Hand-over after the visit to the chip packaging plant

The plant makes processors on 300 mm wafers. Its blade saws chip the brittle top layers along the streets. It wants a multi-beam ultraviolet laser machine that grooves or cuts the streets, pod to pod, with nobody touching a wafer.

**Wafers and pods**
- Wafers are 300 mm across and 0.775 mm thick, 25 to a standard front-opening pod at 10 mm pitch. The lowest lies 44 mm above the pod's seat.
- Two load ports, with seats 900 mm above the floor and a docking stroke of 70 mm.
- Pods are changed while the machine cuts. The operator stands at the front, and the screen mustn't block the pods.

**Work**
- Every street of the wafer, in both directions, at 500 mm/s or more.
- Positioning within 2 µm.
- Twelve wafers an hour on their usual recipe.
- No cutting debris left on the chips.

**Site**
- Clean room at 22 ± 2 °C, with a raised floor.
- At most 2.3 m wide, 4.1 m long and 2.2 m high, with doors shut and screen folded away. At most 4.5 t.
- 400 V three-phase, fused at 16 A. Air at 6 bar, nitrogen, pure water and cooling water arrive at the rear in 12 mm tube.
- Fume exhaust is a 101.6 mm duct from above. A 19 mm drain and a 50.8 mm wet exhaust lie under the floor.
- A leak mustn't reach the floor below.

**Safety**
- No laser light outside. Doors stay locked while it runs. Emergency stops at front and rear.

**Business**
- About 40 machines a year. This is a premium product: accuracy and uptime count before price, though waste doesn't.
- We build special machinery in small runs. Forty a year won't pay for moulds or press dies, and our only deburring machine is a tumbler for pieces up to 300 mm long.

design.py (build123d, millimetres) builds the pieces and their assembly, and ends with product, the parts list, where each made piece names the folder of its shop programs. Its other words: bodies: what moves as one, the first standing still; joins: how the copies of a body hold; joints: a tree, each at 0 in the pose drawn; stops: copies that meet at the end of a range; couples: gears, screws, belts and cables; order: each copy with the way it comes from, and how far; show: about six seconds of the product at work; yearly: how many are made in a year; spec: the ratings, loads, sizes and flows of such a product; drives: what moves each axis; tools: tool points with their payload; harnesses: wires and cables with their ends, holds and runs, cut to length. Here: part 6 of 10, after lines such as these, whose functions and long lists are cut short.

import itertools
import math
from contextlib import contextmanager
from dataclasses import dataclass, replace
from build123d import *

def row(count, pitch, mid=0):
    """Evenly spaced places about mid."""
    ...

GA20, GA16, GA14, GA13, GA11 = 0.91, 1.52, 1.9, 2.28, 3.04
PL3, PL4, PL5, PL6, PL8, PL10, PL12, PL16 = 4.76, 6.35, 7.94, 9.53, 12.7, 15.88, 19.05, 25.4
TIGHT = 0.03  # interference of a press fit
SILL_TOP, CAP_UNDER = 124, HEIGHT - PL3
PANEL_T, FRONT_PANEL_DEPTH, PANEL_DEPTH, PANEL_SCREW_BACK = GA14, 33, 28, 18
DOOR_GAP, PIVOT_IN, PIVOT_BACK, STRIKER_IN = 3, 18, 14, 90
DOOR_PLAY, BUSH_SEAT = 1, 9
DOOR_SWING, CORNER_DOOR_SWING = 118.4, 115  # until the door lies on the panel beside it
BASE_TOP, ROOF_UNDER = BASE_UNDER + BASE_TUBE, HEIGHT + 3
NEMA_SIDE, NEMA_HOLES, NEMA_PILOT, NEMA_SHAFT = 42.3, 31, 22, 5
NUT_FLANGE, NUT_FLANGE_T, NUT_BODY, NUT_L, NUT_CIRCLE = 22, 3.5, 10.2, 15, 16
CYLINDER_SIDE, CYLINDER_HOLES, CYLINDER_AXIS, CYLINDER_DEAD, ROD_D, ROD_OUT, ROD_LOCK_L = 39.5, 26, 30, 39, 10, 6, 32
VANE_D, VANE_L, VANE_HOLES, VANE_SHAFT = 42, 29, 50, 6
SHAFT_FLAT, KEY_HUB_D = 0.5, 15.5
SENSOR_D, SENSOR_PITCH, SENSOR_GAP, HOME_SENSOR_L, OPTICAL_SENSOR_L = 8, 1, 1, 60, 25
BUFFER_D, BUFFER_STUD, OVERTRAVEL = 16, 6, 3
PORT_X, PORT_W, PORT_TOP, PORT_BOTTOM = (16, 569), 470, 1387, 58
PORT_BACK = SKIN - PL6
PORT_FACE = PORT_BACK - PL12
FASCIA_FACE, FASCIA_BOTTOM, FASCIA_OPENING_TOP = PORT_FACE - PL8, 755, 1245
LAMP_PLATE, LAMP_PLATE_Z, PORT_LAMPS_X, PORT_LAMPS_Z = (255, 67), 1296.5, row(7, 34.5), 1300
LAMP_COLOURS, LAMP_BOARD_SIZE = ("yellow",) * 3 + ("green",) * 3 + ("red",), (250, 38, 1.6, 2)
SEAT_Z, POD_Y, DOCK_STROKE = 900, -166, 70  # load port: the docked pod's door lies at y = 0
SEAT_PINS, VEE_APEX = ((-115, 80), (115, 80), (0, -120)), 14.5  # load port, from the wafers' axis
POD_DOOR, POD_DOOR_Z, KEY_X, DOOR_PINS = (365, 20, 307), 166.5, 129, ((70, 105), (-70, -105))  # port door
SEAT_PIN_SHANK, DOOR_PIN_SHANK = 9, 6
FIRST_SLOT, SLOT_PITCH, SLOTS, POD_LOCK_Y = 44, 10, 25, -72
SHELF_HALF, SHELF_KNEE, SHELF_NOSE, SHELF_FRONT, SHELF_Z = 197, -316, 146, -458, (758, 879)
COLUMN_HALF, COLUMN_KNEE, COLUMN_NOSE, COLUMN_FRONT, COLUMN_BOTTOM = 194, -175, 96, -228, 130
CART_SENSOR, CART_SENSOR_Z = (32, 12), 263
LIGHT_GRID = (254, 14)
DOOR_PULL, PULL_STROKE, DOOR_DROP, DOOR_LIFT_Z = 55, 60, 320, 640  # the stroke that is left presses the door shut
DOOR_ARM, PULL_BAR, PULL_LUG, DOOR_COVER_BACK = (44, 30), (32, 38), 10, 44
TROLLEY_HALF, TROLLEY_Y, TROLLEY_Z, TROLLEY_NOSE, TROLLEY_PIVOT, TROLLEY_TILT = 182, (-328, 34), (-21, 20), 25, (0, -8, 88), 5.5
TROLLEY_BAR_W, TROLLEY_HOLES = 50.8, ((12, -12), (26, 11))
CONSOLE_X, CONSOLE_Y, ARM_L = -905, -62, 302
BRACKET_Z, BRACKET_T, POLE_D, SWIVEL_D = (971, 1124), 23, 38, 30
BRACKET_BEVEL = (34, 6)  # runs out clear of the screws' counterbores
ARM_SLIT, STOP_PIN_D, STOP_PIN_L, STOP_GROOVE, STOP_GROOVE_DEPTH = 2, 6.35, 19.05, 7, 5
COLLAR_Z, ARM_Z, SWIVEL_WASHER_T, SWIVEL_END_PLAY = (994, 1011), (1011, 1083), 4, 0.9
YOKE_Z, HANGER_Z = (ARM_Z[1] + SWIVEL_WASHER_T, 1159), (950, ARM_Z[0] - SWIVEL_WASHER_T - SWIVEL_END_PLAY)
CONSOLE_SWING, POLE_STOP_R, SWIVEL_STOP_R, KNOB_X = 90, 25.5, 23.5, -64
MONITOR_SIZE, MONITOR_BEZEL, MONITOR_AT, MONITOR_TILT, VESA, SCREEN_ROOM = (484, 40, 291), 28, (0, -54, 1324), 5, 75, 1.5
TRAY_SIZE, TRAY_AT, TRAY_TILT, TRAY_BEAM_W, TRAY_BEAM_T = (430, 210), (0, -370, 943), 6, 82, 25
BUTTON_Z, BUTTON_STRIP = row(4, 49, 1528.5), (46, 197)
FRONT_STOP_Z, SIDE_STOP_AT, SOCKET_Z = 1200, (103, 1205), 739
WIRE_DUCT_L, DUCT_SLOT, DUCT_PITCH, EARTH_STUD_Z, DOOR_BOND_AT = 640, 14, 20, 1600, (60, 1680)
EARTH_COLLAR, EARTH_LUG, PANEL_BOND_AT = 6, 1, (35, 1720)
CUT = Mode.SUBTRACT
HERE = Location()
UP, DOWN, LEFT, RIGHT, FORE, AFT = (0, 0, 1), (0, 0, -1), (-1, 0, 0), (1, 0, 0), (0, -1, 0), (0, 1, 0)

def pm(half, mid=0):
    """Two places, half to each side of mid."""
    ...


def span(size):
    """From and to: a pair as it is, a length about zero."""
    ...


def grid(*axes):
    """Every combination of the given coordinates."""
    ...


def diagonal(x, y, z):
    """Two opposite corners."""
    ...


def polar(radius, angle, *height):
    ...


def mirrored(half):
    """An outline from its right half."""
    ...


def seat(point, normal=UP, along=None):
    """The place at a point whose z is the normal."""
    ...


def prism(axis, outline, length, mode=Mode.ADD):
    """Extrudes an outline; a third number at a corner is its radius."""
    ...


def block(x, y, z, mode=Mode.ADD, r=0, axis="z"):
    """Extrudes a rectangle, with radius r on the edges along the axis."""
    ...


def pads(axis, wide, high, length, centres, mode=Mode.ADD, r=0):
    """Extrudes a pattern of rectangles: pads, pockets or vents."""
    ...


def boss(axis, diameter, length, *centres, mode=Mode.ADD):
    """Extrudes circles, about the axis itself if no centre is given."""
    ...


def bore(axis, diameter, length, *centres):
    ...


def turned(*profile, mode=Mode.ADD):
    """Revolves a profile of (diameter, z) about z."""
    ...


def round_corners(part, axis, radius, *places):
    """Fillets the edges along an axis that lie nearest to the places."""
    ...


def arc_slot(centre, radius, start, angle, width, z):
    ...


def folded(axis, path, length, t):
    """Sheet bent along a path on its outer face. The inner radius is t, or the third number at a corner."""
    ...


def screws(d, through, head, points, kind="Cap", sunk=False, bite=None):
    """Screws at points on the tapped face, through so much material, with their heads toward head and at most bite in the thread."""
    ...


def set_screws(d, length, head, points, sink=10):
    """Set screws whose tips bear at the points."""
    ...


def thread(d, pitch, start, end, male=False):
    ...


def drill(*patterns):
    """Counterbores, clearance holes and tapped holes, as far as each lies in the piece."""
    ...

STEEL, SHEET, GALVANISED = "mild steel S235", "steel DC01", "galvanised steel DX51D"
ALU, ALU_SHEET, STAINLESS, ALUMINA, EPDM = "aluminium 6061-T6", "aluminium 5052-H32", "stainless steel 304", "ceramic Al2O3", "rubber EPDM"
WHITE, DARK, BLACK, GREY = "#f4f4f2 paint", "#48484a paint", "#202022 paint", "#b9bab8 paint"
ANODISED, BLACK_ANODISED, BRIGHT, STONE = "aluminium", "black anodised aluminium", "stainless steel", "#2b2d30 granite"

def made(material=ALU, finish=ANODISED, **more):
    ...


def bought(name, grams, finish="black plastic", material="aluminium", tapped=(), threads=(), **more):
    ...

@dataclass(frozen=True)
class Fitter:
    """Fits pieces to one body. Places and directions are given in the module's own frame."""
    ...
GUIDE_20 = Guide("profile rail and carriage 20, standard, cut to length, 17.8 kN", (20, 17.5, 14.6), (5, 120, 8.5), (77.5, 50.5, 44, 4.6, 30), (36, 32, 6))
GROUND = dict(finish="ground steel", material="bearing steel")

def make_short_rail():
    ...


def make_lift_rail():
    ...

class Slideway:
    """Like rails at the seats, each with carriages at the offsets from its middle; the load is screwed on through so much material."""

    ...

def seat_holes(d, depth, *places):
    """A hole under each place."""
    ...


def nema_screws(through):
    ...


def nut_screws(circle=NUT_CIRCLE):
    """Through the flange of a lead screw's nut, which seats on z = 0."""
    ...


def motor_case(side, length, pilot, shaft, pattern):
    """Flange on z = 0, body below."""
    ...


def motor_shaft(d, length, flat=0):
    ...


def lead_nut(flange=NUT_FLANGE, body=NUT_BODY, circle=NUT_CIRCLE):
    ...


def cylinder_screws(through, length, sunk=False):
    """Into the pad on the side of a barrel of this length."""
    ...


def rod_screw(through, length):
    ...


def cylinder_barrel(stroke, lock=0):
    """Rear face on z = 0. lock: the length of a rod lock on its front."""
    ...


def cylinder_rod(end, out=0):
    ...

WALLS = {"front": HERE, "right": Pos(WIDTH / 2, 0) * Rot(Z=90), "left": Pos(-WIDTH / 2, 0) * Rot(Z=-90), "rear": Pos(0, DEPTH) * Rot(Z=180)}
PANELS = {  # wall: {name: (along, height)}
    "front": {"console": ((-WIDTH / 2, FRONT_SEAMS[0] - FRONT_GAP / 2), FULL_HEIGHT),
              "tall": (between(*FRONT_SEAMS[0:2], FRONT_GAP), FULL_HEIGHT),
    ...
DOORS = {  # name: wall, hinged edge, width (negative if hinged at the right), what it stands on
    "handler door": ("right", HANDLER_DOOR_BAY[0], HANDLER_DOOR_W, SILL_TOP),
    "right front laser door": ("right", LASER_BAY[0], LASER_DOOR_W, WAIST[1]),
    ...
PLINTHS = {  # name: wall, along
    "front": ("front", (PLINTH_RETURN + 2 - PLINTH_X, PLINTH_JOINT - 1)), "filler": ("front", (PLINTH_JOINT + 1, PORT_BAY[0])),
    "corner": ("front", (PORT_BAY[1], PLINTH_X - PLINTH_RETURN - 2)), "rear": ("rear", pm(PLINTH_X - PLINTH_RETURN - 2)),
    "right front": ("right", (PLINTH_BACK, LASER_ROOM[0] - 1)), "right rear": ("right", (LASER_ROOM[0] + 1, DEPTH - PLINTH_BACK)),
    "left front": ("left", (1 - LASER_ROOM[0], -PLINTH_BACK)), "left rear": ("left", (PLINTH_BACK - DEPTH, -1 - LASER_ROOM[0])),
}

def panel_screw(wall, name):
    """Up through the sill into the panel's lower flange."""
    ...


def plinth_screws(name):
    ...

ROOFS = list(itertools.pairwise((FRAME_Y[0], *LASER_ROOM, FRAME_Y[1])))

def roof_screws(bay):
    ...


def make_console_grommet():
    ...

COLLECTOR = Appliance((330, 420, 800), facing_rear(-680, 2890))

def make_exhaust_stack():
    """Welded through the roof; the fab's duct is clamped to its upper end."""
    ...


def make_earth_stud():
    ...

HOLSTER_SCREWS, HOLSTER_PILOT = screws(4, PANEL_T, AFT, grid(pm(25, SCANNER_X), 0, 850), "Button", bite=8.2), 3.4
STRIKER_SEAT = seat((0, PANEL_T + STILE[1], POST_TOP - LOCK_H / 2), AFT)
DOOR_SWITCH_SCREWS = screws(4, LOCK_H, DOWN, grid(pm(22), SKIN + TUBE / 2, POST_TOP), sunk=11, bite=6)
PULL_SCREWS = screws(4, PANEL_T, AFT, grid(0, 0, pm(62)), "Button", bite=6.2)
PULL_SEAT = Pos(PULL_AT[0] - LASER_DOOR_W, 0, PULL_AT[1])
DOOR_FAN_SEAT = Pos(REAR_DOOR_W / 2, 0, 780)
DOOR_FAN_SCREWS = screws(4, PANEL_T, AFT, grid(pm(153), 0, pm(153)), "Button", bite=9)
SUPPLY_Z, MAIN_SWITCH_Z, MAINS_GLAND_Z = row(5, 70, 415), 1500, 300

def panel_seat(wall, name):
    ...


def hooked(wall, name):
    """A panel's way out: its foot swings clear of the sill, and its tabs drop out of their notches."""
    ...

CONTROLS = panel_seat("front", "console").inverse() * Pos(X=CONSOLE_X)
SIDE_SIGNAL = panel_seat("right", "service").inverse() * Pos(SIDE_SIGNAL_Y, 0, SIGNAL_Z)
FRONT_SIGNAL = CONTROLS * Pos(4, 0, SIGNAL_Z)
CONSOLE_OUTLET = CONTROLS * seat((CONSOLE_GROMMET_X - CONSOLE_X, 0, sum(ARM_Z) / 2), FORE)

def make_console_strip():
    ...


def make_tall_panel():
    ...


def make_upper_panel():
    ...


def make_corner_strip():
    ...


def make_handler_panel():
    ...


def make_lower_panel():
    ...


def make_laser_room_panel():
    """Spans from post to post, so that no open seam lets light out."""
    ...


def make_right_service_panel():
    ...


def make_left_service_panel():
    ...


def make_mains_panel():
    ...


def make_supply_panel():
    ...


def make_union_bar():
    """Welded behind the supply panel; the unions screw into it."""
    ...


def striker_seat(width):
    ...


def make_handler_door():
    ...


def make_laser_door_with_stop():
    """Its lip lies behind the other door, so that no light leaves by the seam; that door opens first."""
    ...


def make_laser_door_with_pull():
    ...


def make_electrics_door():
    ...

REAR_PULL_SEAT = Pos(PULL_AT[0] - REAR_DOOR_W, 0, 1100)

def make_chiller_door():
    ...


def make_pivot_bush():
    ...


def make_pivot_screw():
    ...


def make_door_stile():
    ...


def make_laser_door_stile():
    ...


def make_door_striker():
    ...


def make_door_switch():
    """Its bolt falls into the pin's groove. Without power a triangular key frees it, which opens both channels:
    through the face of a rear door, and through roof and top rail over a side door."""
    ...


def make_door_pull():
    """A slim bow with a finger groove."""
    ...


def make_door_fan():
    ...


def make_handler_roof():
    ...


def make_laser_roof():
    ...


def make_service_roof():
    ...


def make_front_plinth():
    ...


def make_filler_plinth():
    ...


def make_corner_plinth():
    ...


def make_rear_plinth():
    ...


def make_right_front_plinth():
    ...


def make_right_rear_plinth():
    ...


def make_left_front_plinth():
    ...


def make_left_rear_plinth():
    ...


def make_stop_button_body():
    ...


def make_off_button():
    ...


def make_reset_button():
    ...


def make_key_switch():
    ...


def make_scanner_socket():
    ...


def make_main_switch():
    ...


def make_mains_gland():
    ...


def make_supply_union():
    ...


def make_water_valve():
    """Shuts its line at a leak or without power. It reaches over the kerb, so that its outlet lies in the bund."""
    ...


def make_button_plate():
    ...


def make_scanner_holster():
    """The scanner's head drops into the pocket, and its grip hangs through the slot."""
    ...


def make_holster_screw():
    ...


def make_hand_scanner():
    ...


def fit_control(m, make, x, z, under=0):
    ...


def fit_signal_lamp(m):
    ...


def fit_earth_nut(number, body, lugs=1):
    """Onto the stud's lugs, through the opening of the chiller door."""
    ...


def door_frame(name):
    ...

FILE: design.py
def fit_door(name, make, neighbour):
    _, _, width, bottom = DOORS[name]
    m, hand, lock = door_frame(name), math.copysign(1, width), striker_seat(width)
    pivots = [seat((hand * PIVOT_IN, PIVOT_BACK, z), way) for z, way in ((bottom, UP), (CAP_UNDER, DOWN))]
    swing = CORNER_DOOR_SWING if name == "handler door" else DOOR_SWING
    first = {"after": {"right rear laser door": 30}} if make is make_laser_door_with_stop else {}
    leaf = m.joint(name, "hinge", (0, 0, -hand), (0, swing), pivots[0].position, **first)
    switch = m.at(lock).put(make_door_switch, DOWN, DOOR_SWITCH_SCREWS)
    with m.group(name, FORE, 150):
        sheet = leaf.put(make)
        leaf.at(lock).put(make_door_stile if bottom == SILL_TOP else make_laser_door_stile, AFT, weld=sheet)
        if make is make_electrics_door:
            leaf.put(make_earth_stud, AFT, at=seat((DOOR_BOND_AT[0], PANEL_T, DOOR_BOND_AT[1]), AFT), weld=sheet)
        for pivot, play in zip(pivots, (0, DOOR_PLAY)):
            leaf.at(pivot).put(make_pivot_bush, DOWN, at=Pos(Z=play), press=sheet)
        striker = leaf.at(lock * STRIKER_SEAT).put(make_door_striker)
        if make is make_laser_door_with_stop:
            fit_control(leaf, make_stop_button_body, *SIDE_STOP_AT)
        elif make is make_electrics_door:
            leaf.at(DOOR_FAN_SEAT).put(make_door_fan, FORE, DOOR_FAN_SCREWS, travel=120)
        elif make is not make_handler_door:
            leaf.at(REAR_PULL_SEAT if make is make_chiller_door else PULL_SEAT).put(make_door_pull, FORE, PULL_SCREWS)
    for pivot in pivots:
        m.at(pivot).put(make_pivot_screw, DOWN, travel=35)
    if make is make_electrics_door:
        fit_earth_nut(2, "frame", lugs=2)
        fit_earth_nut(3, "frame")
        fit_earth_nut(4, name)
    leaf.stop(0, striker, switch)
    leaf.stop(swing, sheet, neighbour)


def fit_skin():
    def on(wall, name):
        return Fitter(WALLS[wall] * panel_seat(wall, name))

    m = on("front", "console")
    with m.group("console strip", hooked("front", "console")):
        strip = m.put(make_console_strip)
        m.at(CONSOLE_OUTLET).put(make_console_grommet, snap=strip, travel=10)
        fit_signal_lamp(m.at(FRONT_SIGNAL))
        m = m.at(CONTROLS)
        m.put(make_button_plate, FORE)
        for z, make in zip(BUTTON_Z, (make_key_switch, make_reset_button, make_key_switch, make_off_button)):
            fit_control(m, make, 0, z, GA14)
        fit_control(m, make_stop_button_body, 0, FRONT_STOP_Z)
        fit_control(m, make_scanner_socket, 0, SOCKET_Z)
        holster = m.put(make_scanner_holster, FORE)
        for place in HOLSTER_SCREWS.places:
            m.at(place).put(make_holster_screw, travel=12)
    m.put(make_hand_scanner, travel=190, rests=holster)
    m = on("right", "service")
    with m.group("right service panel", hooked("right", "service")):
        right_service = m.put(make_right_service_panel)
        fit_signal_lamp(m.at(SIDE_SIGNAL))
    m = on("rear", "mains")
    with m.group("mains panel", hooked("rear", "mains")):
        mains = m.put(make_mains_panel)
        m.put(make_earth_stud, AFT, at=seat((PANEL_BOND_AT[0], PANEL_T, PANEL_BOND_AT[1]), AFT), weld=mains)
        for z, make in ((MAIN_SWITCH_Z, make_main_switch), (FRONT_STOP_Z, make_stop_button_body), (MAINS_GLAND_Z, make_mains_gland)):
            fit_control(m, make, 0, z)
    fit_earth_nut(1, "frame")
    m = on("rear", "supply")
    with m.group("supply panel", hooked("rear", "supply")):
        supply = m.put(make_supply_panel)
        m.put(make_union_bar, AFT, weld=supply)
        for z in SUPPLY_Z[:3]:  # pure water, cooling water in and out
            m.at(seat((0, 0, z), FORE)).put(make_water_valve, DOWN, travel=30)
        for z in SUPPLY_Z[3:]:  # nitrogen, air
            m.at(seat((0, 0, z), FORE)).put(make_supply_union, travel=30)
    for name, make in (("tall", make_tall_panel), ("upper left", make_upper_panel), ("upper right", make_upper_panel)):
        on("front", name).put(make, hooked("front", name))
    corner = on("front", "corner").put(make_corner_strip, hooked("front", "corner"))
    right, left = (on(wall, "handler").put(make_handler_panel, hooked(wall, "handler")) for wall in ("right", "left"))
    for name, make in (("laser", make_laser_room_panel), ("service", make_left_service_panel)):
        on("left", name).put(make, hooked("left", name))
    leaves = (make_handler_door, make_laser_door_with_stop, make_laser_door_with_pull, make_handler_door, make_electrics_door, make_chiller_door)
    for name, make, neighbour in zip(DOORS, leaves, (corner, right, right_service, left, mains, supply)):
        fit_door(name, make, neighbour)
    on("right", "lower").put(make_lower_panel, hooked("right", "lower"))
    for wall, names in PANELS.items():
        Fitter(WALLS[wall]).screw(*(panel_screw(wall, name) for name in names))
    m = Fitter(HERE)
    for make, bay in zip((make_handler_roof, make_laser_roof), ROOFS):
        m.put(make, UP, roof_screws(bay), at=Pos(Z=ROOF_UNDER))
    with m.group("service roof", UP, 900):
        lid = m.put(make_service_roof, at=Pos(Z=ROOF_UNDER))
        m.put(make_exhaust_stack, DOWN, at=COLLECTOR.place, weld=lid, clamp="Stack sleeve-1")
    m.screw(roof_screws(ROOFS[2]))
    for name, make in zip(PLINTHS, (make_front_plinth, make_filler_plinth, make_corner_plinth, make_rear_plinth, make_right_front_plinth,
                                    make_right_rear_plinth, make_left_front_plinth, make_left_rear_plinth)):
        Fitter(WALLS[PLINTHS[name][0]]).put(make, DOWN, plinth_screws(name), travel=30)


# ======== Console: the arm is drawn about the pole, monitor and tray about the swivel ========

POLE, STOP_PIN_TOP = Pos(CONSOLE_X, CONSOLE_Y), ARM_Z[0] + STOP_GROOVE_DEPTH - 1
BRACKET_SCREWS = screws(8, 22 + PANEL_T, FORE, grid(pm(29), PANEL_T, BRACKET_T / 2), sunk=9)
POLE_SCREW = set_screws(6, 10, FORE, [(0, CONSOLE_Y - POLE_D / 2, BRACKET_T / 2 - 4)])
COLLAR_SCREW = set_screws(6, 10, RIGHT, [(POLE_D / 2, 0, sum(COLLAR_Z) / 2)])
SWIVEL_SCREWS = [set_screws(8, 16, AFT, [(0, SWIVEL_D / 2, z)]) for z in (985, 1115)]
ARM_CLAMP_SCREWS = screws(5, 15, FORE, grid(ARM_L + 35, 1, (ARM_Z[0] + 12, ARM_Z[1] - 12)), sunk=3)
MONITOR = Pos(*MONITOR_AT) * Rot(X=-MONITOR_TILT)
VESA_SCREWS = screws(4, 14, AFT, grid(span(VESA), MONITOR_SIZE[1], span(VESA)))  # VESA 75
HANGER_SCREWS = screws(6, TRAY_BEAM_T, DOWN, grid(pm(29), pm(22), HANGER_Z[0]), sunk=True)
TRAY = Pos(*TRAY_AT) * Rot(X=TRAY_TILT)  # its front edge, underneath
TRAY_SCREWS = screws(4, GA11, UP, [(-28, 85, 0), (28, 165, 0)], "Button")
KEYBOARD_SCREWS = screws(4, GA11, DOWN, grid(pm(150), 105, GA11), "Button", bite=5)


@made(finish=BLACK)
def make_pole_bracket():
    """The pole stands in its blind bore; the lower one is turned over."""
    with BuildPart() as p:
        prism("z", mirrored([(39, 0), (39, -22), (21, -22, 3), (21, -32, 3), (33, -45), (33, CONSOLE_Y - 36, 30)]), (0, BRACKET_T))
        prism("x", [(-100, BRACKET_T - BRACKET_BEVEL[1]), (-100, BRACKET_T), (BRACKET_BEVEL[0] - 100, BRACKET_T)], 80, CUT)
        bore("z", POLE_D, (0, 14), (0, CONSOLE_Y))
        drill(replace(BRACKET_SCREWS, sink=80), POLE_SCREW)
    return p.part


@made(STAINLESS, "chrome")
def make_console_pole():
    with BuildPart() as p:
        boss("z", POLE_D - 0.05, (BRACKET_Z[0] + BRACKET_T - 14, BRACKET_Z[1] + 14))
        chamfer(p.edges().filter_by(GeomType.CIRCLE), 1)
    return p.part


@made(finish=BLACK)
def make_pole_collar():
    with BuildPart() as p:
        boss("z", 70, COLLAR_Z)
        block((KNOB_X - 12, 0), 26, (COLLAR_Z[0] + 3, COLLAR_Z[1] - 4), r=8)
        round_corners(p, "z", 5, *grid(-32, pm(13)))
        bore("z", POLE_D, COLLAR_Z)
        bore("z", 6, COLLAR_Z, (KNOB_X, 0))
        bore("z", STOP_PIN_D, COLLAR_Z, polar(POLE_STOP_R, 135))
        drill(COLLAR_SCREW)
    return p.part


@bought("knurled knob 20 with stud M6 x 10", 9, threads=[thread(6, 1, (0, 0, 0), (0, 0, -10), True)])
def make_collar_knob():
    with BuildPart() as p:
        turned((0, -10), (6, -10), (6, 0), (11, 0), (11, 5), (20, 5), (20, 19), (0, 19))
    return p.part


@bought("hardened dowel pin 1/4 x 3/4 inch, oversize", 4.7, **GROUND)
def make_stop_pin():
    """Its upper end is z = 0."""
    with BuildPart() as p:
        boss("z", STOP_PIN_D + TIGHT, (-STOP_PIN_L, 0))
        chamfer(p.edges().filter_by(GeomType.CIRCLE), 0.4)
    return p.part


@made(finish=DARK)
def make_console_arm():
    """A pin in a groove under each eye ends its swing."""
    with BuildPart() as p:
        block((0, ARM_L), 40, ARM_Z)
        block((ARM_L, ARM_L + 42), 28, ARM_Z)
        boss("z", 62, ARM_Z)
        boss("z", 56, ARM_Z, (ARM_L, 0))
        round_corners(p, "z", 10, *grid((24, ARM_L - 18), pm(20)), *grid(ARM_L + 23, pm(14)))
        bore("z", POLE_D, ARM_Z)
        bore("z", SWIVEL_D, ARM_Z, (ARM_L, 0))
        block((ARM_L, ARM_L + 42), ARM_SLIT, ARM_Z, CUT)  # slit of the friction clamp
        for x, radius in ((0, POLE_STOP_R), (ARM_L, SWIVEL_STOP_R)):
            play = math.degrees((STOP_GROOVE - STOP_PIN_D) / 2 / radius)
            arc_slot((x, 0), radius, 135 + play, CONSOLE_SWING - 2 * play, STOP_GROOVE, (ARM_Z[0], ARM_Z[0] + STOP_GROOVE_DEPTH))
        drill(ARM_CLAMP_SCREWS)
    return p.part

@made(STAINLESS, "chrome")
def make_swivel_pin():
    with BuildPart() as p:
        boss("z", SWIVEL_D - 0.05, (HANGER_Z[1] - 40, YOKE_Z[0] + 50))
        chamfer(p.edges().filter_by(GeomType.CIRCLE), 1)
    return p.part


@bought("thrust washer 30 x 40 x 4, PTFE-faced", 14, "chrome", "steel")
def make_swivel_washer():
    with BuildPart() as p:
        turned((30.1, 0), (40, 0), (40, SWIVEL_WASHER_T), (30.1, SWIVEL_WASHER_T))
    return p.part


@made(finish=DARK)
def make_tray_hanger():
    with BuildPart() as p:
        block(TRAY_BEAM_W, 70, HANGER_Z, r=3)
        bore("z", SWIVEL_D, (HANGER_Z[1] - 40, HANGER_Z[1]))
        bore("z", STOP_PIN_D, (STOP_PIN_TOP - STOP_PIN_L - 1, HANGER_Z[1]), polar(SWIVEL_STOP_R, 135))
        drill(HANGER_SCREWS, SWIVEL_SCREWS[0])
    return p.part


@made(finish=DARK)
def make_monitor_yoke():
    """Two ears rise from the block to the monitor's back."""
    ear = [tuple((MONITOR * Pos(0, MONITOR_SIZE[1] + y, z)).position)[1:] for y, z in ((14, -60), (14, 48), (0, 48), (0, -125))]
    with BuildPart() as p:
        prism("x", [(-35, YOKE_Z[1]), (-35, YOKE_Z[0]), (35, YOKE_Z[0]), (35, YOKE_Z[1], 10), (54, YOKE_Z[1] + 24, 8), *ear], 86)
        round_corners(p, "x", 10, ear[0], ear[-1])
        block(42, 140, (YOKE_Z[1], MONITOR_AT[2] + 80), CUT, r=15, axis="y")
        bore("z", SWIVEL_D, (YOKE_Z[0], YOKE_Z[0] + 50))
        drill(VESA_SCREWS.at(MONITOR), SWIVEL_SCREWS[1])
    return p.part


TOUCH_MONITOR = "touch monitor 19.5 inch with HDBaseT receiver: picture, USB 2.0 and 48 V 25 W over one Cat6 of up to 100 m, VESA 75"
SCREEN = (MONITOR_SIZE[0] - 2 * MONITOR_BEZEL - 6, (1.5, 4), MONITOR_SIZE[2] - 2 * MONITOR_BEZEL)


@bought(TOUCH_MONITOR, 3600, "#3c3c3e plastic", "ABS", [VESA_SCREWS])
def make_monitor_case():
    with BuildPart() as p:
        block(MONITOR_SIZE[0], (0, 14), MONITOR_SIZE[2], r=18, axis="y")
        fillet(p.faces().sort_by(Axis.Y)[0].edges(), 3)
        block(380, (14, MONITOR_SIZE[1]), 210, r=20, axis="y")
        block(SCREEN[0] + 2 * SCREEN_ROOM, (0, 4), SCREEN[2] + 2 * SCREEN_ROOM, CUT)
        drill(VESA_SCREWS)
    return p.part


@bought(TOUCH_MONITOR, 700, "#fbfbff plastic", "glass")
def make_monitor_screen():
    with BuildPart() as p:
        block(*SCREEN)
    return p.part


@made(finish=BLACK)
def make_tray_beam():
    with BuildPart() as p:
        top = HANGER_Z[0]
        front, rear = (tuple((TRAY * Pos(Y=y)).position)[1:] for y in (36, 190))
        prism("x", [(42, top), (rear[0] + 30, top, 10), rear, front, (front[0] + 14, top - 29, 10), (-40, top - TRAY_BEAM_T), (34, top - TRAY_BEAM_T, 5)],
              TRAY_BEAM_W)
        block(30, (-260, -50), (top - 20, top + 20), CUT, r=8)  # cable channel
        drill(HANGER_SCREWS, TRAY_SCREWS.at(TRAY))
    return p.part


@made(ALU_SHEET, BLACK)
def make_keyboard_tray():
    with BuildPart() as p:
        wide, deep = TRAY_SIZE
        folded("x", [(0, 17), (0, 0), (deep, 0), (deep + 12, 15)], wide, GA11)
        drill(TRAY_SCREWS, KEYBOARD_SCREWS)
    return p.part


@bought("sealed keyboard with touch pad, USB 5 V", 700, "#2a2a2c plastic", "ABS", [KEYBOARD_SCREWS])
def make_keyboard():
    with BuildPart() as p:
        top = GA11 + 12
        block(390, (40, 190), (GA11, top), r=6)
        block(80, (70, 190), (GA11, GA11 + 4), CUT)
        pads("z", 16, 16, (top, top + 3), grid(row(14, 19, -48), row(5, 19, 120)))
        block((105, 180), (80, 150), (top - 1, top), CUT, r=4)
        drill(KEYBOARD_SCREWS)
    return p.part


def fit_console():
    wall, m = Fitter(Pos(X=CONSOLE_X)), Fitter(POLE)
    lower, upper = wall.at(Pos(Z=BRACKET_Z[0] + BRACKET_T) * Rot(Y=180)), wall.at(Pos(Z=BRACKET_Z[1]))
    arm = m.joint("console arm", "hinge", DOWN, (0, CONSOLE_SWING), (0, 0, ARM_Z[0]))
    head = arm.at(Pos(X=ARM_L)).joint("console swivel", "hinge", UP, (0, CONSOLE_SWING), (0, 0, ARM_Z[0]), after={"console arm": CONSOLE_SWING})
    with m.group("console arm", FORE):
        lower.put(make_pole_bracket)
        m.put(make_console_pole)
        collar = m.put(make_pole_collar, UP, COLLAR_SCREW, travel=160)
        m.put(make_collar_knob, at=Pos(KNOB_X, 0, COLLAR_Z[1] - 4))
        pole_pin = m.put(make_stop_pin, at=Pos(*polar(POLE_STOP_R, 135, STOP_PIN_TOP)), press=collar)
        link = arm.put(make_console_arm, travel=140)
        upper.put(make_pole_bracket, UP, POLE_SCREW)
        lower.screw(POLE_SCREW)
    lower.screw(BRACKET_SCREWS)
    upper.screw(BRACKET_SCREWS)
    with head.group("keyboard tray", DOWN, 140):
        hanger = head.put(make_tray_hanger)
        head.put(make_swivel_pin, UP, SWIVEL_SCREWS[0])
        swivel_pin = head.put(make_stop_pin, at=Pos(*polar(SWIVEL_STOP_R, 135, STOP_PIN_TOP)), press=hanger)
        head.put(make_swivel_washer, at=Pos(Z=HANGER_Z[1]), travel=140)
        head.put(make_tray_beam, DOWN, HANGER_SCREWS)
        head.at(TRAY).put(make_keyboard_tray, UP, TRAY_SCREWS)
        head.at(TRAY).put(make_keyboard, UP, KEYBOARD_SCREWS)
    head.put(make_swivel_washer, at=Pos(Z=ARM_Z[1]))
    arm.screw(ARM_CLAMP_SCREWS)
    with head.group("monitor"):
        head.put(make_monitor_yoke, UP, SWIVEL_SCREWS[1])
        head.at(MONITOR).unit(make_monitor_case, FORE, (head.at(MONITOR), make_monitor_screen))
        head.screw(VESA_SCREWS.at(MONITOR))
    for angle in (0, CONSOLE_SWING):
        arm.stop(angle, link, pole_pin)
        head.stop(angle, swivel_pin, link)


# ======== Load ports ========

SEAT = Pos(0, POD_Y, SEAT_Z)
PORT_DOOR = Pos(0, 0, SEAT_Z + POD_DOOR_Z)
PORT_OPENING = (POD_DOOR[0] + 8, pm(POD_DOOR[2] / 2 + 4, SEAT_Z + POD_DOOR_Z))
DOCK_UNDER, SHELF_UNDER, SHELF_FLOOR_Z = SEAT_Z - PL10, SHELF_Z[1] - PL6, (SHELF_Z[0] + 3, SHELF_Z[0] + 3 + PL6)
GUSSET_X = SHELF_HALF - GA16 - PL6 / 2

PORT_BOLTS = screws(8, PL12, FORE, grid(pm(215), PORT_BACK, (250, 850, 1340)), sunk=True)
FASCIA_SCREWS = screws(4, PL8, FORE, grid(pm(217), PORT_FACE, (783, 1223)), "Button", sunk=1.5, bite=9)
BEZEL_SCREWS = screws(4, PL12, AFT, [(-150, PORT_FACE, 895), (150, PORT_FACE, 1234)], sunk=True, bite=5.5)
LAMP_BOARD = seat((0, PORT_FACE + 4, PORT_LAMPS_Z), FORE)
LAMP_BOARD_SCREWS = screws(3, LAMP_BOARD_SIZE[2], UP, diagonal(120, 14, 0), "Button", bite=6.5)
COLUMN_SCREWS = screws(4, GA16, FORE, grid(pm(213), PORT_FACE, row(3, 262, 442)), "Button", bite=9)
GUSSET_SCREWS = screws(5, PL12, AFT, grid(0, PORT_FACE, (795, 850)), sunk=True, bite=12)
SHELF_DECK_SCREWS = screws(4, PL6, UP, grid(0, (-40, -270), SHELF_UNDER), sunk=True)
SHELF_FLOOR_SCREWS = screws(4, PL6, DOWN, grid(0, (-60, -270), SHELF_FLOOR_Z[1]), sunk=True)
GUSSETS = [Pos(X=x) for x in pm(GUSSET_X)]
SHELF_COVER_SCREWS = [screws(3, GA16, way, grid(x, y, sum(SHELF_FLOOR_Z) / 2), "Button", bite=6.5) for way, x, y in
                      ((FORE, pm(80), SHELF_FRONT + GA16), (LEFT, GA16 - SHELF_HALF, -190), (RIGHT, SHELF_HALF - GA16, -190))]
HATCH_Y, HATCH_TOP, HATCH_HOLES = (-132, FASCIA_FACE - 0.5), 799, grid((-122, -18), 785)
HATCH_SCREWS = [screws(3, GA16, (side, 0, 0), [(side * (SHELF_HALF - GA16), *hole) for hole in HATCH_HOLES], "Button", bite=6.5) for side in (-1, 1)]

# The dock slide hangs under the shelf's deck
DOCK_SLIDE_Y, DOCK_SCREW_AT, DOCK_POST_X = -190, (72, 832), (24, 44)
DOCK_WAY = Slideway(make_short_rail, [seat((-50, DOCK_SLIDE_Y - DOCK_STROKE / 2, SHELF_UNDER), DOWN, AFT)], [DOCK_STROKE / 2], 10)
DOCK_MOTOR, DOCK_NUT = seat((DOCK_SCREW_AT[0], -110, DOCK_SCREW_AT[1]), FORE), 50
DOCK_MOTOR_SCREWS = screws(4, PL6, UP, grid(pm(15, DOCK_SCREW_AT[0]), -110 - PL5 / 2, SHELF_UNDER), sunk=True)
DOCK_PLATE_SCREWS = screws(5, PL10, UP, grid(sum(DOCK_POST_X) / 2, pm(18, DOCK_SLIDE_Y), DOCK_UNDER), sunk=True)
DOCK_TRIM_SCREWS = screws(4, GA11, FORE, grid(pm(92), -355, SEAT_Z - 7.5), "Button")
VANE_SCREWS = screws(3, 4, DOWN, grid(0, span(VANE_HOLES), 0))
POD_LOCK = Pos(0, POD_Y + POD_LOCK_Y, SEAT_Z - PL8)
KEY_SEATS = [seat((x, PL8, 0), FORE) for x in pm(KEY_X)]
KEY_SCREW = set_screws(4, 5, RIGHT, [(VANE_SHAFT / 2 - SHAFT_FLAT, 0, 5)])
DOCK_HOME = seat((DOCK_SCREW_AT[0], DOCK_SLIDE_Y + 30 + SENSOR_GAP, SHELF_UNDER - 9), FORE)
POD_SENSOR = Pos(0, POD_Y - 14, SEAT_Z)

# The door's lift and pull slides stand in the column
LIFT_PLATE_Y = (PORT_FACE - GUIDE_20.top - PL8, PORT_FACE - GUIDE_20.top)
LIFT_SHELF_Z, LIFT_SHELF_FRONT = (DOOR_LIFT_Z - 30 - PL10, DOOR_LIFT_Z - 30), -197
PULL_SEAT_Z = LIFT_SHELF_Z[1] + GUIDE_20.top
PULL_BAR_Z, DOOR_ARM_Y = (PULL_SEAT_Z - 11, PULL_SEAT_Z - 11 + PULL_BAR[1]), (PORT_BACK, PORT_BACK + DOOR_ARM[1])
DOOR_LIFT_WAY = Slideway(make_lift_rail, [seat((-55, PORT_FACE, DOOR_LIFT_Z - DOOR_DROP / 2), FORE, UP)], [DOOR_DROP / 2], PL8, sunk=2)
DOOR_PULL_WAY = Slideway(make_short_rail, [seat((0, -104, LIFT_SHELF_Z[1]), UP, AFT)], [-36], PULL_BAR_Z[1] - PULL_SEAT_Z, sunk=7.5)
LIFT_SHELF_SCREWS = screws(6, PL10, DOWN, grid(pm(28), sum(LIFT_PLATE_Y) / 2, LIFT_SHELF_Z[1]), bite=15)
PULL_CYLINDER, PULL_REACH = seat((52, -217, LIFT_SHELF_Z[1] + CYLINDER_AXIS), AFT), CYLINDER_DEAD + ROD_OUT + 2 * PULL_STROKE - DOOR_PULL
PULL_FOOT_SCREWS, PULL_ROD_SCREW = (s.at(PULL_CYLINDER) for s in (cylinder_screws(PL10, CYLINDER_DEAD + PULL_STROKE, True), rod_screw(PULL_LUG, PULL_REACH)))
DOOR_MOTOR = Pos(-55, -60, 240)
DOOR_NUT = LIFT_SHELF_Z[0] - DOOR_MOTOR.position.Z
DOOR_MOTOR_SCREWS = screws(4, PL12, AFT, grid(pm(15, -55), PORT_FACE, 240 + PL5 / 2), sunk=9.5, bite=11)
DOOR_ARM_SCREWS = screws(8, DOOR_ARM[1], AFT, grid(0, DOOR_ARM_Y[0], pm(9, sum(PULL_BAR_Z) / 2)), sunk=15, bite=15)
DOOR_PLATE_SCREWS = screws(5, DOOR_ARM_Y[1] - PL8, AFT, [(-14, PL8, -140), (14, PL8, -118)], sunk=28.5, bite=9.5)
DOOR_COVER_SCREWS = screws(3, GA16, AFT, grid(pm(174), PL8, 0), "Button", bite=6.5)
DOOR_BUFFERS = DOOR_LIFT_WAY.buffer_seats((-DOOR_DROP, 0), 1)
DOOR_HOME = Pos(DOOR_MOTOR.position.X + 14, -28, LIFT_SHELF_Z[0] - DOOR_DROP - OVERTRAVEL - SENSOR_GAP)
PORT_CONTROLLER, PORT_CONTROLLER_SIZE = seat((140, PORT_FACE, 480), FORE), (90, 160, 50)
PORT_CONTROLLER_SCREWS = screws(4, 3, UP, grid(0, pm(PORT_CONTROLLER_SIZE[1] / 2 + 7), 0), "Button")

# The trolley is swung clear of the floor once the port hangs on the machine
TROLLEY = Pos(*TROLLEY_PIVOT) * Rot(X=-TROLLEY_TILT)
TROLLEY_BAR_Z = (TROLLEY_Z[1] - GA16 - PL12, TROLLEY_Z[1] - GA16)
TROLLEY_HOOD_SCREWS = screws(4, GA16, UP, grid(pm(148), 37, TROLLEY_BAR_Z[1]), "Button", bite=9)
TROLLEY_SCREWS = [screws(6, GA11, (-side, 0, 0), [(side * TROLLEY_HALF, *hole) for hole in TROLLEY_HOLES], bite=13).at(TROLLEY) for side in (-1, 1)]
SHOE_Z = (PORT_BOTTOM, 113)
SHOE_SCREWS = {side: [screws(6, PL8, FORE, grid(side * 194, PORT_FACE, (88, 105))), screws(8, PL8 - 4, FORE, [(side * 217, PORT_FACE, 88)], bite=16.5),
                      screws(6, 0, UP, [(side * 216, PORT_FACE - PL8 / 2, SHOE_Z[1])], bite=10)] for side in (-1, 1)}


def shelf_outline(inset, back=PORT_FACE):
    """The shelf in plan, so far inside its cover's outer face."""
    return mirrored([(SHELF_HALF - inset, back), (SHELF_HALF - inset, SHELF_KNEE + 0.5 * inset, 4), (SHELF_NOSE - inset, SHELF_FRONT + inset, 38)])


@made(finish=GREY)
def make_port_plate():
    with BuildPart() as p:
        thickness = (PORT_FACE, PORT_BACK)
        prism("y", mirrored([(TROLLEY_HALF, 124, 6), (TROLLEY_HALF, PORT_BOTTOM), (PORT_W / 2, PORT_BOTTOM), (PORT_W / 2, PORT_TOP)]), thickness)
        block(PORT_OPENING[0], thickness, PORT_OPENING[1], CUT, r=12, axis="y")
        block(LIGHT_GRID[0] + 10, thickness, pm(LIGHT_GRID[1], PORT_OPENING[1][1]), CUT, r=4, axis="y")
        block(38, thickness, (PULL_BAR_Z[0] - DOOR_DROP - 10, PULL_BAR_Z[1] + 14), CUT, r=8, axis="y")  # the pull bar's slot
        block(256, (PORT_FACE, PORT_FACE + 4), pm(22, PORT_LAMPS_Z), CUT, r=4, axis="y")  # the lamp board's seat
        block(226, thickness, pm(16, PORT_LAMPS_Z), CUT, r=6, axis="y")
        seat_holes(BUFFER_STUD, PL12, *DOOR_BUFFERS)
        drill(PORT_CONTROLLER_SCREWS.at(PORT_CONTROLLER))
        drill(PORT_BOLTS, FASCIA_SCREWS, BEZEL_SCREWS, COLUMN_SCREWS, GUSSET_SCREWS.at(*GUSSETS), LAMP_BOARD_SCREWS.at(LAMP_BOARD))
        drill(DOOR_LIFT_WAY.fixing, DOOR_MOTOR_SCREWS, *TROLLEY_SCREWS, *SHOE_SCREWS[-1][:2], *SHOE_SCREWS[1][:2])
    return wired(make_port_plate, p.part)


@made(finish=DARK)
def make_port_fascia():
    with BuildPart() as p:
        thickness = (FASCIA_FACE, PORT_FACE)
        inner = SHELF_HALF + 0.5
        prism("y", mirrored([(inner, FASCIA_OPENING_TOP, 4), (inner, FASCIA_BOTTOM), (PORT_W / 2, FASCIA_BOTTOM), (PORT_W / 2, PORT_TOP)]), thickness)
        pads("y", 6, 20, thickness, grid(pm(148), FASCIA_OPENING_TOP), CUT, r=2.5)
        pads("y", LAMP_PLATE[0] + 0.4, LAMP_PLATE[1] + 0.4, (FASCIA_FACE, FASCIA_FACE + GA11), [(0, LAMP_PLATE_Z)], CUT, r=3)
        pads("y", 236, 40, thickness, [(0, PORT_LAMPS_Z)], CUT, r=5)
        pads("y", 256, 44, (PORT_FACE - 2, PORT_FACE), [(0, PORT_LAMPS_Z)], CUT, r=5)
        drill(FASCIA_SCREWS)
    return p.part


@made(finish="#6c6d6e paint")
def make_port_bezel():
    with BuildPart() as p:
        block(pm(SHELF_HALF - 0.5), (PORT_FACE - PL5, PORT_FACE), (SHELF_Z[1] + 1, FASCIA_OPENING_TOP - 1), r=5, axis="y")
        block(PORT_OPENING[0], (0, PORT_FACE), PORT_OPENING[1], CUT, r=12, axis="y")
        drill(BEZEL_SCREWS)
    return p.part


@made(ALU_SHEET, "#939da1 paint")
def make_lamp_plate():
    with BuildPart() as p:
        pads("y", *LAMP_PLATE, (FASCIA_FACE, FASCIA_FACE + GA11), [(0, LAMP_PLATE_Z)], r=3)
        bore("y", 16, 20, *grid(PORT_LAMPS_X, PORT_LAMPS_Z))
    return p.part


@made("FR4", "green plastic")
def make_lamp_board():
    with BuildPart() as p:
        length, wide, thickness, corner = LAMP_BOARD_SIZE
        block(length, wide, (0, thickness), r=corner)
        drill(LAMP_BOARD_SCREWS)
    return p.part


@bought("snap-in indicator lens 27, yellow", 4, "#f1ec55 plastic", "PC")
def make_yellow_lens():
    with BuildPart() as p:
        turned((0, 4), (14, 4), (14, -7), (15.6, -7), (16.7, -GA11 - 0.1), (15.9, -GA11 - 0.1), (15.9, 0), (27, 0), (27, 9), (0, 9))
        fillet(p.edges().sort_by(Axis.Z)[-1], 7)
        block(20, 9, (-7, 0), CUT)
    return p.part


@bought("snap-in indicator lens 27, green", 4, "#3fd648 plastic", "PC")
def make_green_lens():
    return make_yellow_lens()


@bought("snap-in indicator lens 27, red", 4, "#f04550 plastic", "PC")
def make_red_lens():
    return make_yellow_lens()


@made()
def make_shelf_gusset():
    with BuildPart() as p:
        block(PL6, (-300, PORT_FACE), (SHELF_FLOOR_Z[1], SHELF_UNDER))
        block(PL6, (-250, -60), (802, 850), CUT, r=12, axis="x")
        bore("x", 3, PL6, *HATCH_HOLES)
        bore("x", 16, PL6, (-88, 785))  # key hole behind the hatch
        drill(GUSSET_SCREWS, SHELF_DECK_SCREWS, SHELF_FLOOR_SCREWS)
    return p.part


@made(finish="#8e8f8f paint")
def make_shelf_deck():
    with BuildPart() as p:
        prism("z", shelf_outline(GA16), (SHELF_UNDER, SHELF_Z[1]))
        block((-VANE_D / 2 - 3, DOCK_POST_X[1] + 4), (-338, -152), (SHELF_UNDER, SHELF_Z[1]), CUT, r=6)
        drill(SHELF_DECK_SCREWS.at(*GUSSETS), DOCK_WAY.fixing, DOCK_MOTOR_SCREWS)
    return p.part


@made(finish=WHITE)
def make_shelf_floor():
    with BuildPart() as p:
        prism("z", shelf_outline(GA16), SHELF_FLOOR_Z)
        block(340, (-160, 30), SHELF_FLOOR_Z, CUT, r=15)
        drill(SHELF_FLOOR_SCREWS.at(*GUSSETS), *SHELF_COVER_SCREWS)
    return p.part


@made(SHEET, WHITE)
def make_shelf_cover():
    with BuildPart() as p:
        folded("z", shelf_outline(0), SHELF_Z, GA16)
        block(PORT_W, (HATCH_Y[0] - 1, PORT_FACE), (SHELF_Z[0], HATCH_TOP + 1), CUT)
        drill(*SHELF_COVER_SCREWS)
    return p.part


@made(SHEET, WHITE)
def make_shelf_hatch():
    with BuildPart() as p:
        block(GA16, HATCH_Y, (SHELF_Z[0], HATCH_TOP), r=1, axis="x")
        bore("x", 3.4, GA16, *HATCH_HOLES)
    return p.part


@made(SHEET, WHITE)
def make_column_cover():
    with BuildPart() as p:
        back = PORT_FACE - GA16
        path = mirrored([(PORT_W / 2 - 1, back), (COLUMN_HALF, back), (COLUMN_HALF, COLUMN_KNEE), (COLUMN_NOSE, COLUMN_FRONT)])
        folded("z", path, (COLUMN_BOTTOM, FASCIA_BOTTOM - 1), GA16)
        pads("y", *CART_SENSOR, pm(5, COLUMN_FRONT), [(0, CART_SENSOR_Z)], CUT)
        drill(COLUMN_SCREWS)
    return p.part


@bought("flush infrared cart sensor, self-adhesive flange, 24 V 1 W", 12, material="PC")
def make_cart_sensor():
    with BuildPart() as p:
        block(CART_SENSOR[0] - 0.4, (0, GA16), CART_SENSOR[1] - 0.4)
        block(44, (GA16, 12), 24, r=3, axis="y")
    return wired(make_cart_sensor, p.part)


@bought("slim self-adhesive reflex light grid 254 x 14, range 350, 24 V 2 W", 90)
def make_light_grid():
    """Looks down across the port's opening: the door doesn't close on a wafer that has slid out, the blade or a finger"""
    top = PORT_OPENING[1][1]
    with BuildPart() as p:
        block(LIGHT_GRID[0], (PORT_FACE + 5, PORT_BACK), (top, top + LIGHT_GRID[1]))
        block(LIGHT_GRID[0] - 14, (PORT_FACE + 9, PORT_BACK - 4), (top, top + 1), CUT)  # window
    return p.part


@bought("field bus node with two stepper drives on a supply of their own, 16 inputs and outputs and three air valves, 24 V 90 W", 780, "#55565a paint")
def make_port_controller():
    with BuildPart() as p:
        wide, high, deep = PORT_CONTROLLER_SIZE
        block(wide, high, (0, deep), r=4)
        block(30, high + 28, (0, 3), r=5)
        drill(PORT_CONTROLLER_SCREWS)
    return wired(make_port_controller, p.part)


DOCK_DRIVE = "stepper motor size 17, 24 V 1.7 A, with lead screw Tr8 x 8 as its shaft, 150 long"
DOOR_DRIVE = "lead screw stepper motor 17 x 48 with holding brake 24 V, Tr8 x 8, 400 long"


@bought(DOCK_DRIVE, 280, tapped=[nema_screws(0)])
def make_dock_motor():
    return motor_case(NEMA_SIDE, 40, NEMA_PILOT, 8, nema_screws(0))


@bought(DOCK_DRIVE, 55, **GROUND)
def make_dock_lead_screw():
    return motor_shaft(8, 150)


@bought(DOCK_DRIVE, 14, "brass", "brass")
def make_dock_nut():
    return lead_nut()


@bought(DOOR_DRIVE, 520, tapped=[nema_screws(0)])
def make_door_motor():
    return motor_case(NEMA_SIDE, 78, NEMA_PILOT, 8, nema_screws(0))


@bought(DOOR_DRIVE, 131, **GROUND)
def make_door_lead_screw():
    return motor_shaft(8, 400)


@bought(DOOR_DRIVE, 14, "brass", "brass")
def make_door_nut():
    return lead_nut()


def nema_seat(place, through, pilot=NEMA_PILOT, pattern=nema_screws):
    """Pilot bore and screw holes for a NEMA 17 motor."""
    with Locations(place):
        Cylinder(pilot / 2 + 0.25, 2 * through, mode=CUT)
    drill(pattern(through).at(place))


def nut_seat(place, body=NUT_BODY, circle=NUT_CIRCLE, through=NUT_L):
    with Locations(place):
        Cylinder((body + 0.3) / 2, 2 * through, mode=CUT)
    drill(nut_screws(circle).at(place))


@made()
def make_dock_motor_plate():
    with BuildPart() as p:
        x, y, z = DOCK_MOTOR.position
        block(pm(23, x), (y - PL5, y), (z - 23, SHELF_UNDER))
        nema_seat(DOCK_MOTOR, PL5)
        seat_holes(SENSOR_D, HOME_SENSOR_L, DOCK_HOME)
        drill(DOCK_MOTOR_SCREWS)
    return p.part


@made()
def make_dock_slide():
    with BuildPart() as p:
        top, (inner, outer), (front, back), tab = SHELF_UNDER - GUIDE_20.top, DOCK_POST_X, pm(30, DOCK_SLIDE_Y), DOCK_SCREW_AT[0] + 14
        prism("z", [(-74, front), (outer, front), (outer, back - 10, 10), (tab, back - 10), (tab, back), (-74, back)], (DOCK_SCREW_AT[1] - 14, DOCK_UNDER))
        block((-74, inner), (front, back), (top, DOCK_UNDER), CUT)  # the carriage's seat
        block((-74, inner), (front, back), (DOCK_SCREW_AT[1] - 14, top - 10), CUT)
        block((outer, tab), (front, back), (SHELF_UNDER - 2, DOCK_UNDER), CUT)
        nut_seat(DOCK_MOTOR * Pos(Z=DOCK_NUT))
        drill(DOCK_WAY.load, DOCK_PLATE_SCREWS)
    return p.part


@made(finish=GREY)
def make_dock_plate():
    with BuildPart() as p:
        prism("z", mirrored([(134, -40, 10), (134, -300, 10), (124, -346), (115, -355)]), (DOCK_UNDER, SEAT_Z))
        bore("z", SEAT_PIN_SHANK, (DOCK_UNDER, SEAT_Z), *((x, y + POD_Y) for x, y in SEAT_PINS))
        block(VANE_D + 3, pm(VANE_HOLES / 2 + 6, POD_Y + POD_LOCK_Y), (DOCK_UNDER, SEAT_Z - PL8), CUT, r=4)
        bore("z", KEY_HUB_D + 0.5, (DOCK_UNDER, SEAT_Z), (0, POD_Y + POD_LOCK_Y))
        seat_holes(SENSOR_D, PL10, POD_SENSOR)
        drill(DOCK_PLATE_SCREWS, DOCK_TRIM_SCREWS, VANE_SCREWS.at(POD_LOCK))
    return p.part


@made(ALU_SHEET)
def make_dock_trim():
    with BuildPart() as p:
        block(228, (-355 - GA11, -355), (SHELF_Z[1] + 3, SEAT_Z + 2), r=1.5, axis="y")
        drill(DOCK_TRIM_SCREWS)
    return p.part


@made("stainless steel 303", BRIGHT)
def make_seat_pin():
    """Load port: 12 across, 13 high."""
    with BuildPart() as p:
        shank = SEAT_PIN_SHANK + TIGHT
        turned((0, -12), (shank - 1, -12), (shank, -11), (shank, 0), (12, 0), (12, VEE_APEX - 6), (2 * (VEE_APEX - 13), 13), (0, 13))
        fillet(p.edges().filter_by(GeomType.CIRCLE).sort_by(Axis.Z)[-2:], 3)
    return p.part


VANE_ACTUATOR = "air vane actuator size 20, double vane, 90 degrees, 1.7 N m, flanged"
VANE_RATING = (1.4, 1.7, 300)


@bought(VANE_ACTUATOR, 125, ANODISED)
def make_vane_actuator():
    with BuildPart() as p:
        boss("z", VANE_D, (-VANE_L, 0))
        block(VANE_D + 1, VANE_HOLES + 9, (-4, 0), r=5)
        bore("z", VANE_SHAFT + 0.1, (-20.1, 0))
        drill(VANE_SCREWS)
    return p.part


@bought(VANE_ACTUATOR, 7, **GROUND)
def make_vane_shaft():
    with BuildPart() as p:
        boss("z", VANE_SHAFT, (-20, 9))
        block((VANE_SHAFT / 2 - SHAFT_FLAT, VANE_SHAFT), VANE_SHAFT, (1, 9), CUT)
    return p.part


@made("stainless steel 303", BRIGHT)
def make_latch_key():
    """Port door: stem 5, head 13 x 4."""
    with BuildPart() as p:
        turned((VANE_SHAFT, 1), (KEY_HUB_D, 1), (KEY_HUB_D, PL8 - 0.5), (5, PL8 - 0.5), (5, PL8 + 6), (0, PL8 + 6), (0, 10), (VANE_SHAFT, 10))
        block(4, 13, (PL8 + 6, PL8 + 10), r=1)
        drill(KEY_SCREW)
    return p.part


@made()
def make_port_door():
    with BuildPart() as p:
        block(POD_DOOR[0] + 4, (0, PL8), POD_DOOR[2] + 4, r=12, axis="y")
        pads("y", 92, 160, (4, PL8), grid(pm(54), 0), CUT, r=10)
        bore("y", KEY_HUB_D + 0.5, (0, PL8), *grid(pm(KEY_X), 0))
        bore("y", DOOR_PIN_SHANK, (0, PL8), *DOOR_PINS)
        drill(VANE_SCREWS.at(*KEY_SEATS), DOOR_PLATE_SCREWS, DOOR_COVER_SCREWS)
    return p.part


@made("stainless steel 303", BRIGHT)
def make_door_pin():
    """Port door: 9 across, 11 proud."""
    with BuildPart() as p:
        shank = DOOR_PIN_SHANK + TIGHT
        turned((0, -10), (shank - 1, -10), (shank, -9), (shank, 0), (9, 0), (9, 9), (6, 11), (0, 11))
    return p.part


@made(ALU_SHEET)
def make_port_door_cover():
    with BuildPart() as p:
        folded("z", mirrored([(182, PL8 + GA16), (162, PL8 + GA16), (162, DOOR_COVER_BACK)]), 190, GA16)
        drill(DOOR_COVER_SCREWS)
    return p.part


@made()
def make_port_door_arm():
    """Wide across the way that the pod's door pushes it. Shut, the cylinder draws it against the port plate's back."""
    with BuildPart() as p:
        foot = pm(21, SEAT_Z + POD_DOOR_Z - 129)
        front, back = DOOR_ARM_Y
        prism("x", [(front, PULL_BAR_Z[0]), (back, PULL_BAR_Z[0]), (back, foot[1]), (PL8, foot[1]), (PL8, foot[0]), (front, foot[0], 7)], DOOR_ARM[0])
        drill(DOOR_ARM_SCREWS, DOOR_PLATE_SCREWS.at(PORT_DOOR))
    return wired(make_port_door_arm, p.part)


@made()
def make_door_lift_plate():
    with BuildPart() as p:
        block(164, LIFT_PLATE_Y, (LIFT_SHELF_Z[1], DOOR_LIFT_Z + 65))
        block(40, LIFT_PLATE_Y, (LIFT_SHELF_Z[1] - 10, PULL_BAR_Z[1] + 12), CUT, r=4, axis="y")
        drill(DOOR_LIFT_WAY.load, LIFT_SHELF_SCREWS)
    return p.part


@made()
def make_door_lift_shelf():
    with BuildPart() as p:
        block(164, (LIFT_SHELF_FRONT, LIFT_PLATE_Y[1]), LIFT_SHELF_Z, r=3)
        nut_seat(DOOR_MOTOR * Pos(Z=DOOR_NUT), through=PL10)
        drill(LIFT_SHELF_SCREWS, DOOR_PULL_WAY.fixing, PULL_FOOT_SCREWS)
    return p.part


DOOR_CYLINDER = f"side-mounted air cylinder 25 x {PULL_STROKE}, with two reed switches"


@bought(DOOR_CYLINDER, 345, ANODISED, tapped=[cylinder_screws(0, CYLINDER_DEAD + PULL_STROKE)])
def make_pull_cylinder_barrel():
    return cylinder_barrel(PULL_STROKE)


@bought(DOOR_CYLINDER, 55, tapped=[rod_screw(0, PULL_REACH)], **GROUND)
def make_pull_cylinder_rod():
    return cylinder_rod(PULL_REACH, PULL_STROKE - DOOR_PULL)


@made()
def make_door_pull_bar():
    (x, y, _), half = (PULL_CYLINDER * Pos(Z=PULL_REACH)).position, PULL_BAR[0] / 2
    with BuildPart() as p:
        prism("z", [(-23, -166), (23, -166), (23, y, 8), (x + 10, y), (x + 10, y + PULL_LUG), (half, y + PULL_LUG, 8), (half, DOOR_ARM_Y[0]),
                    (-half, DOOR_ARM_Y[0]), (-half, y + PULL_LUG, 8), (-23, y)], PULL_BAR_Z)
        block((-40, 26), (-180, y + 8), (PULL_BAR_Z[0], PULL_SEAT_Z), CUT, r=7)  # the carriage's seat
        drill(DOOR_PULL_WAY.load, DOOR_ARM_SCREWS, PULL_ROD_SCREW)
    return wired(make_door_pull_bar, p.part)


@made()
def make_door_motor_plate():
    with BuildPart() as p:
        x, y, z = DOOR_MOTOR.position
        block(pm(23, x), (y - 23, PORT_FACE), (z, z + PL5))
        nema_seat(DOOR_MOTOR, PL5)
        seat_holes(SENSOR_D, HOME_SENSOR_L, DOOR_HOME)
        drill(DOOR_MOTOR_SCREWS)
    return p.part
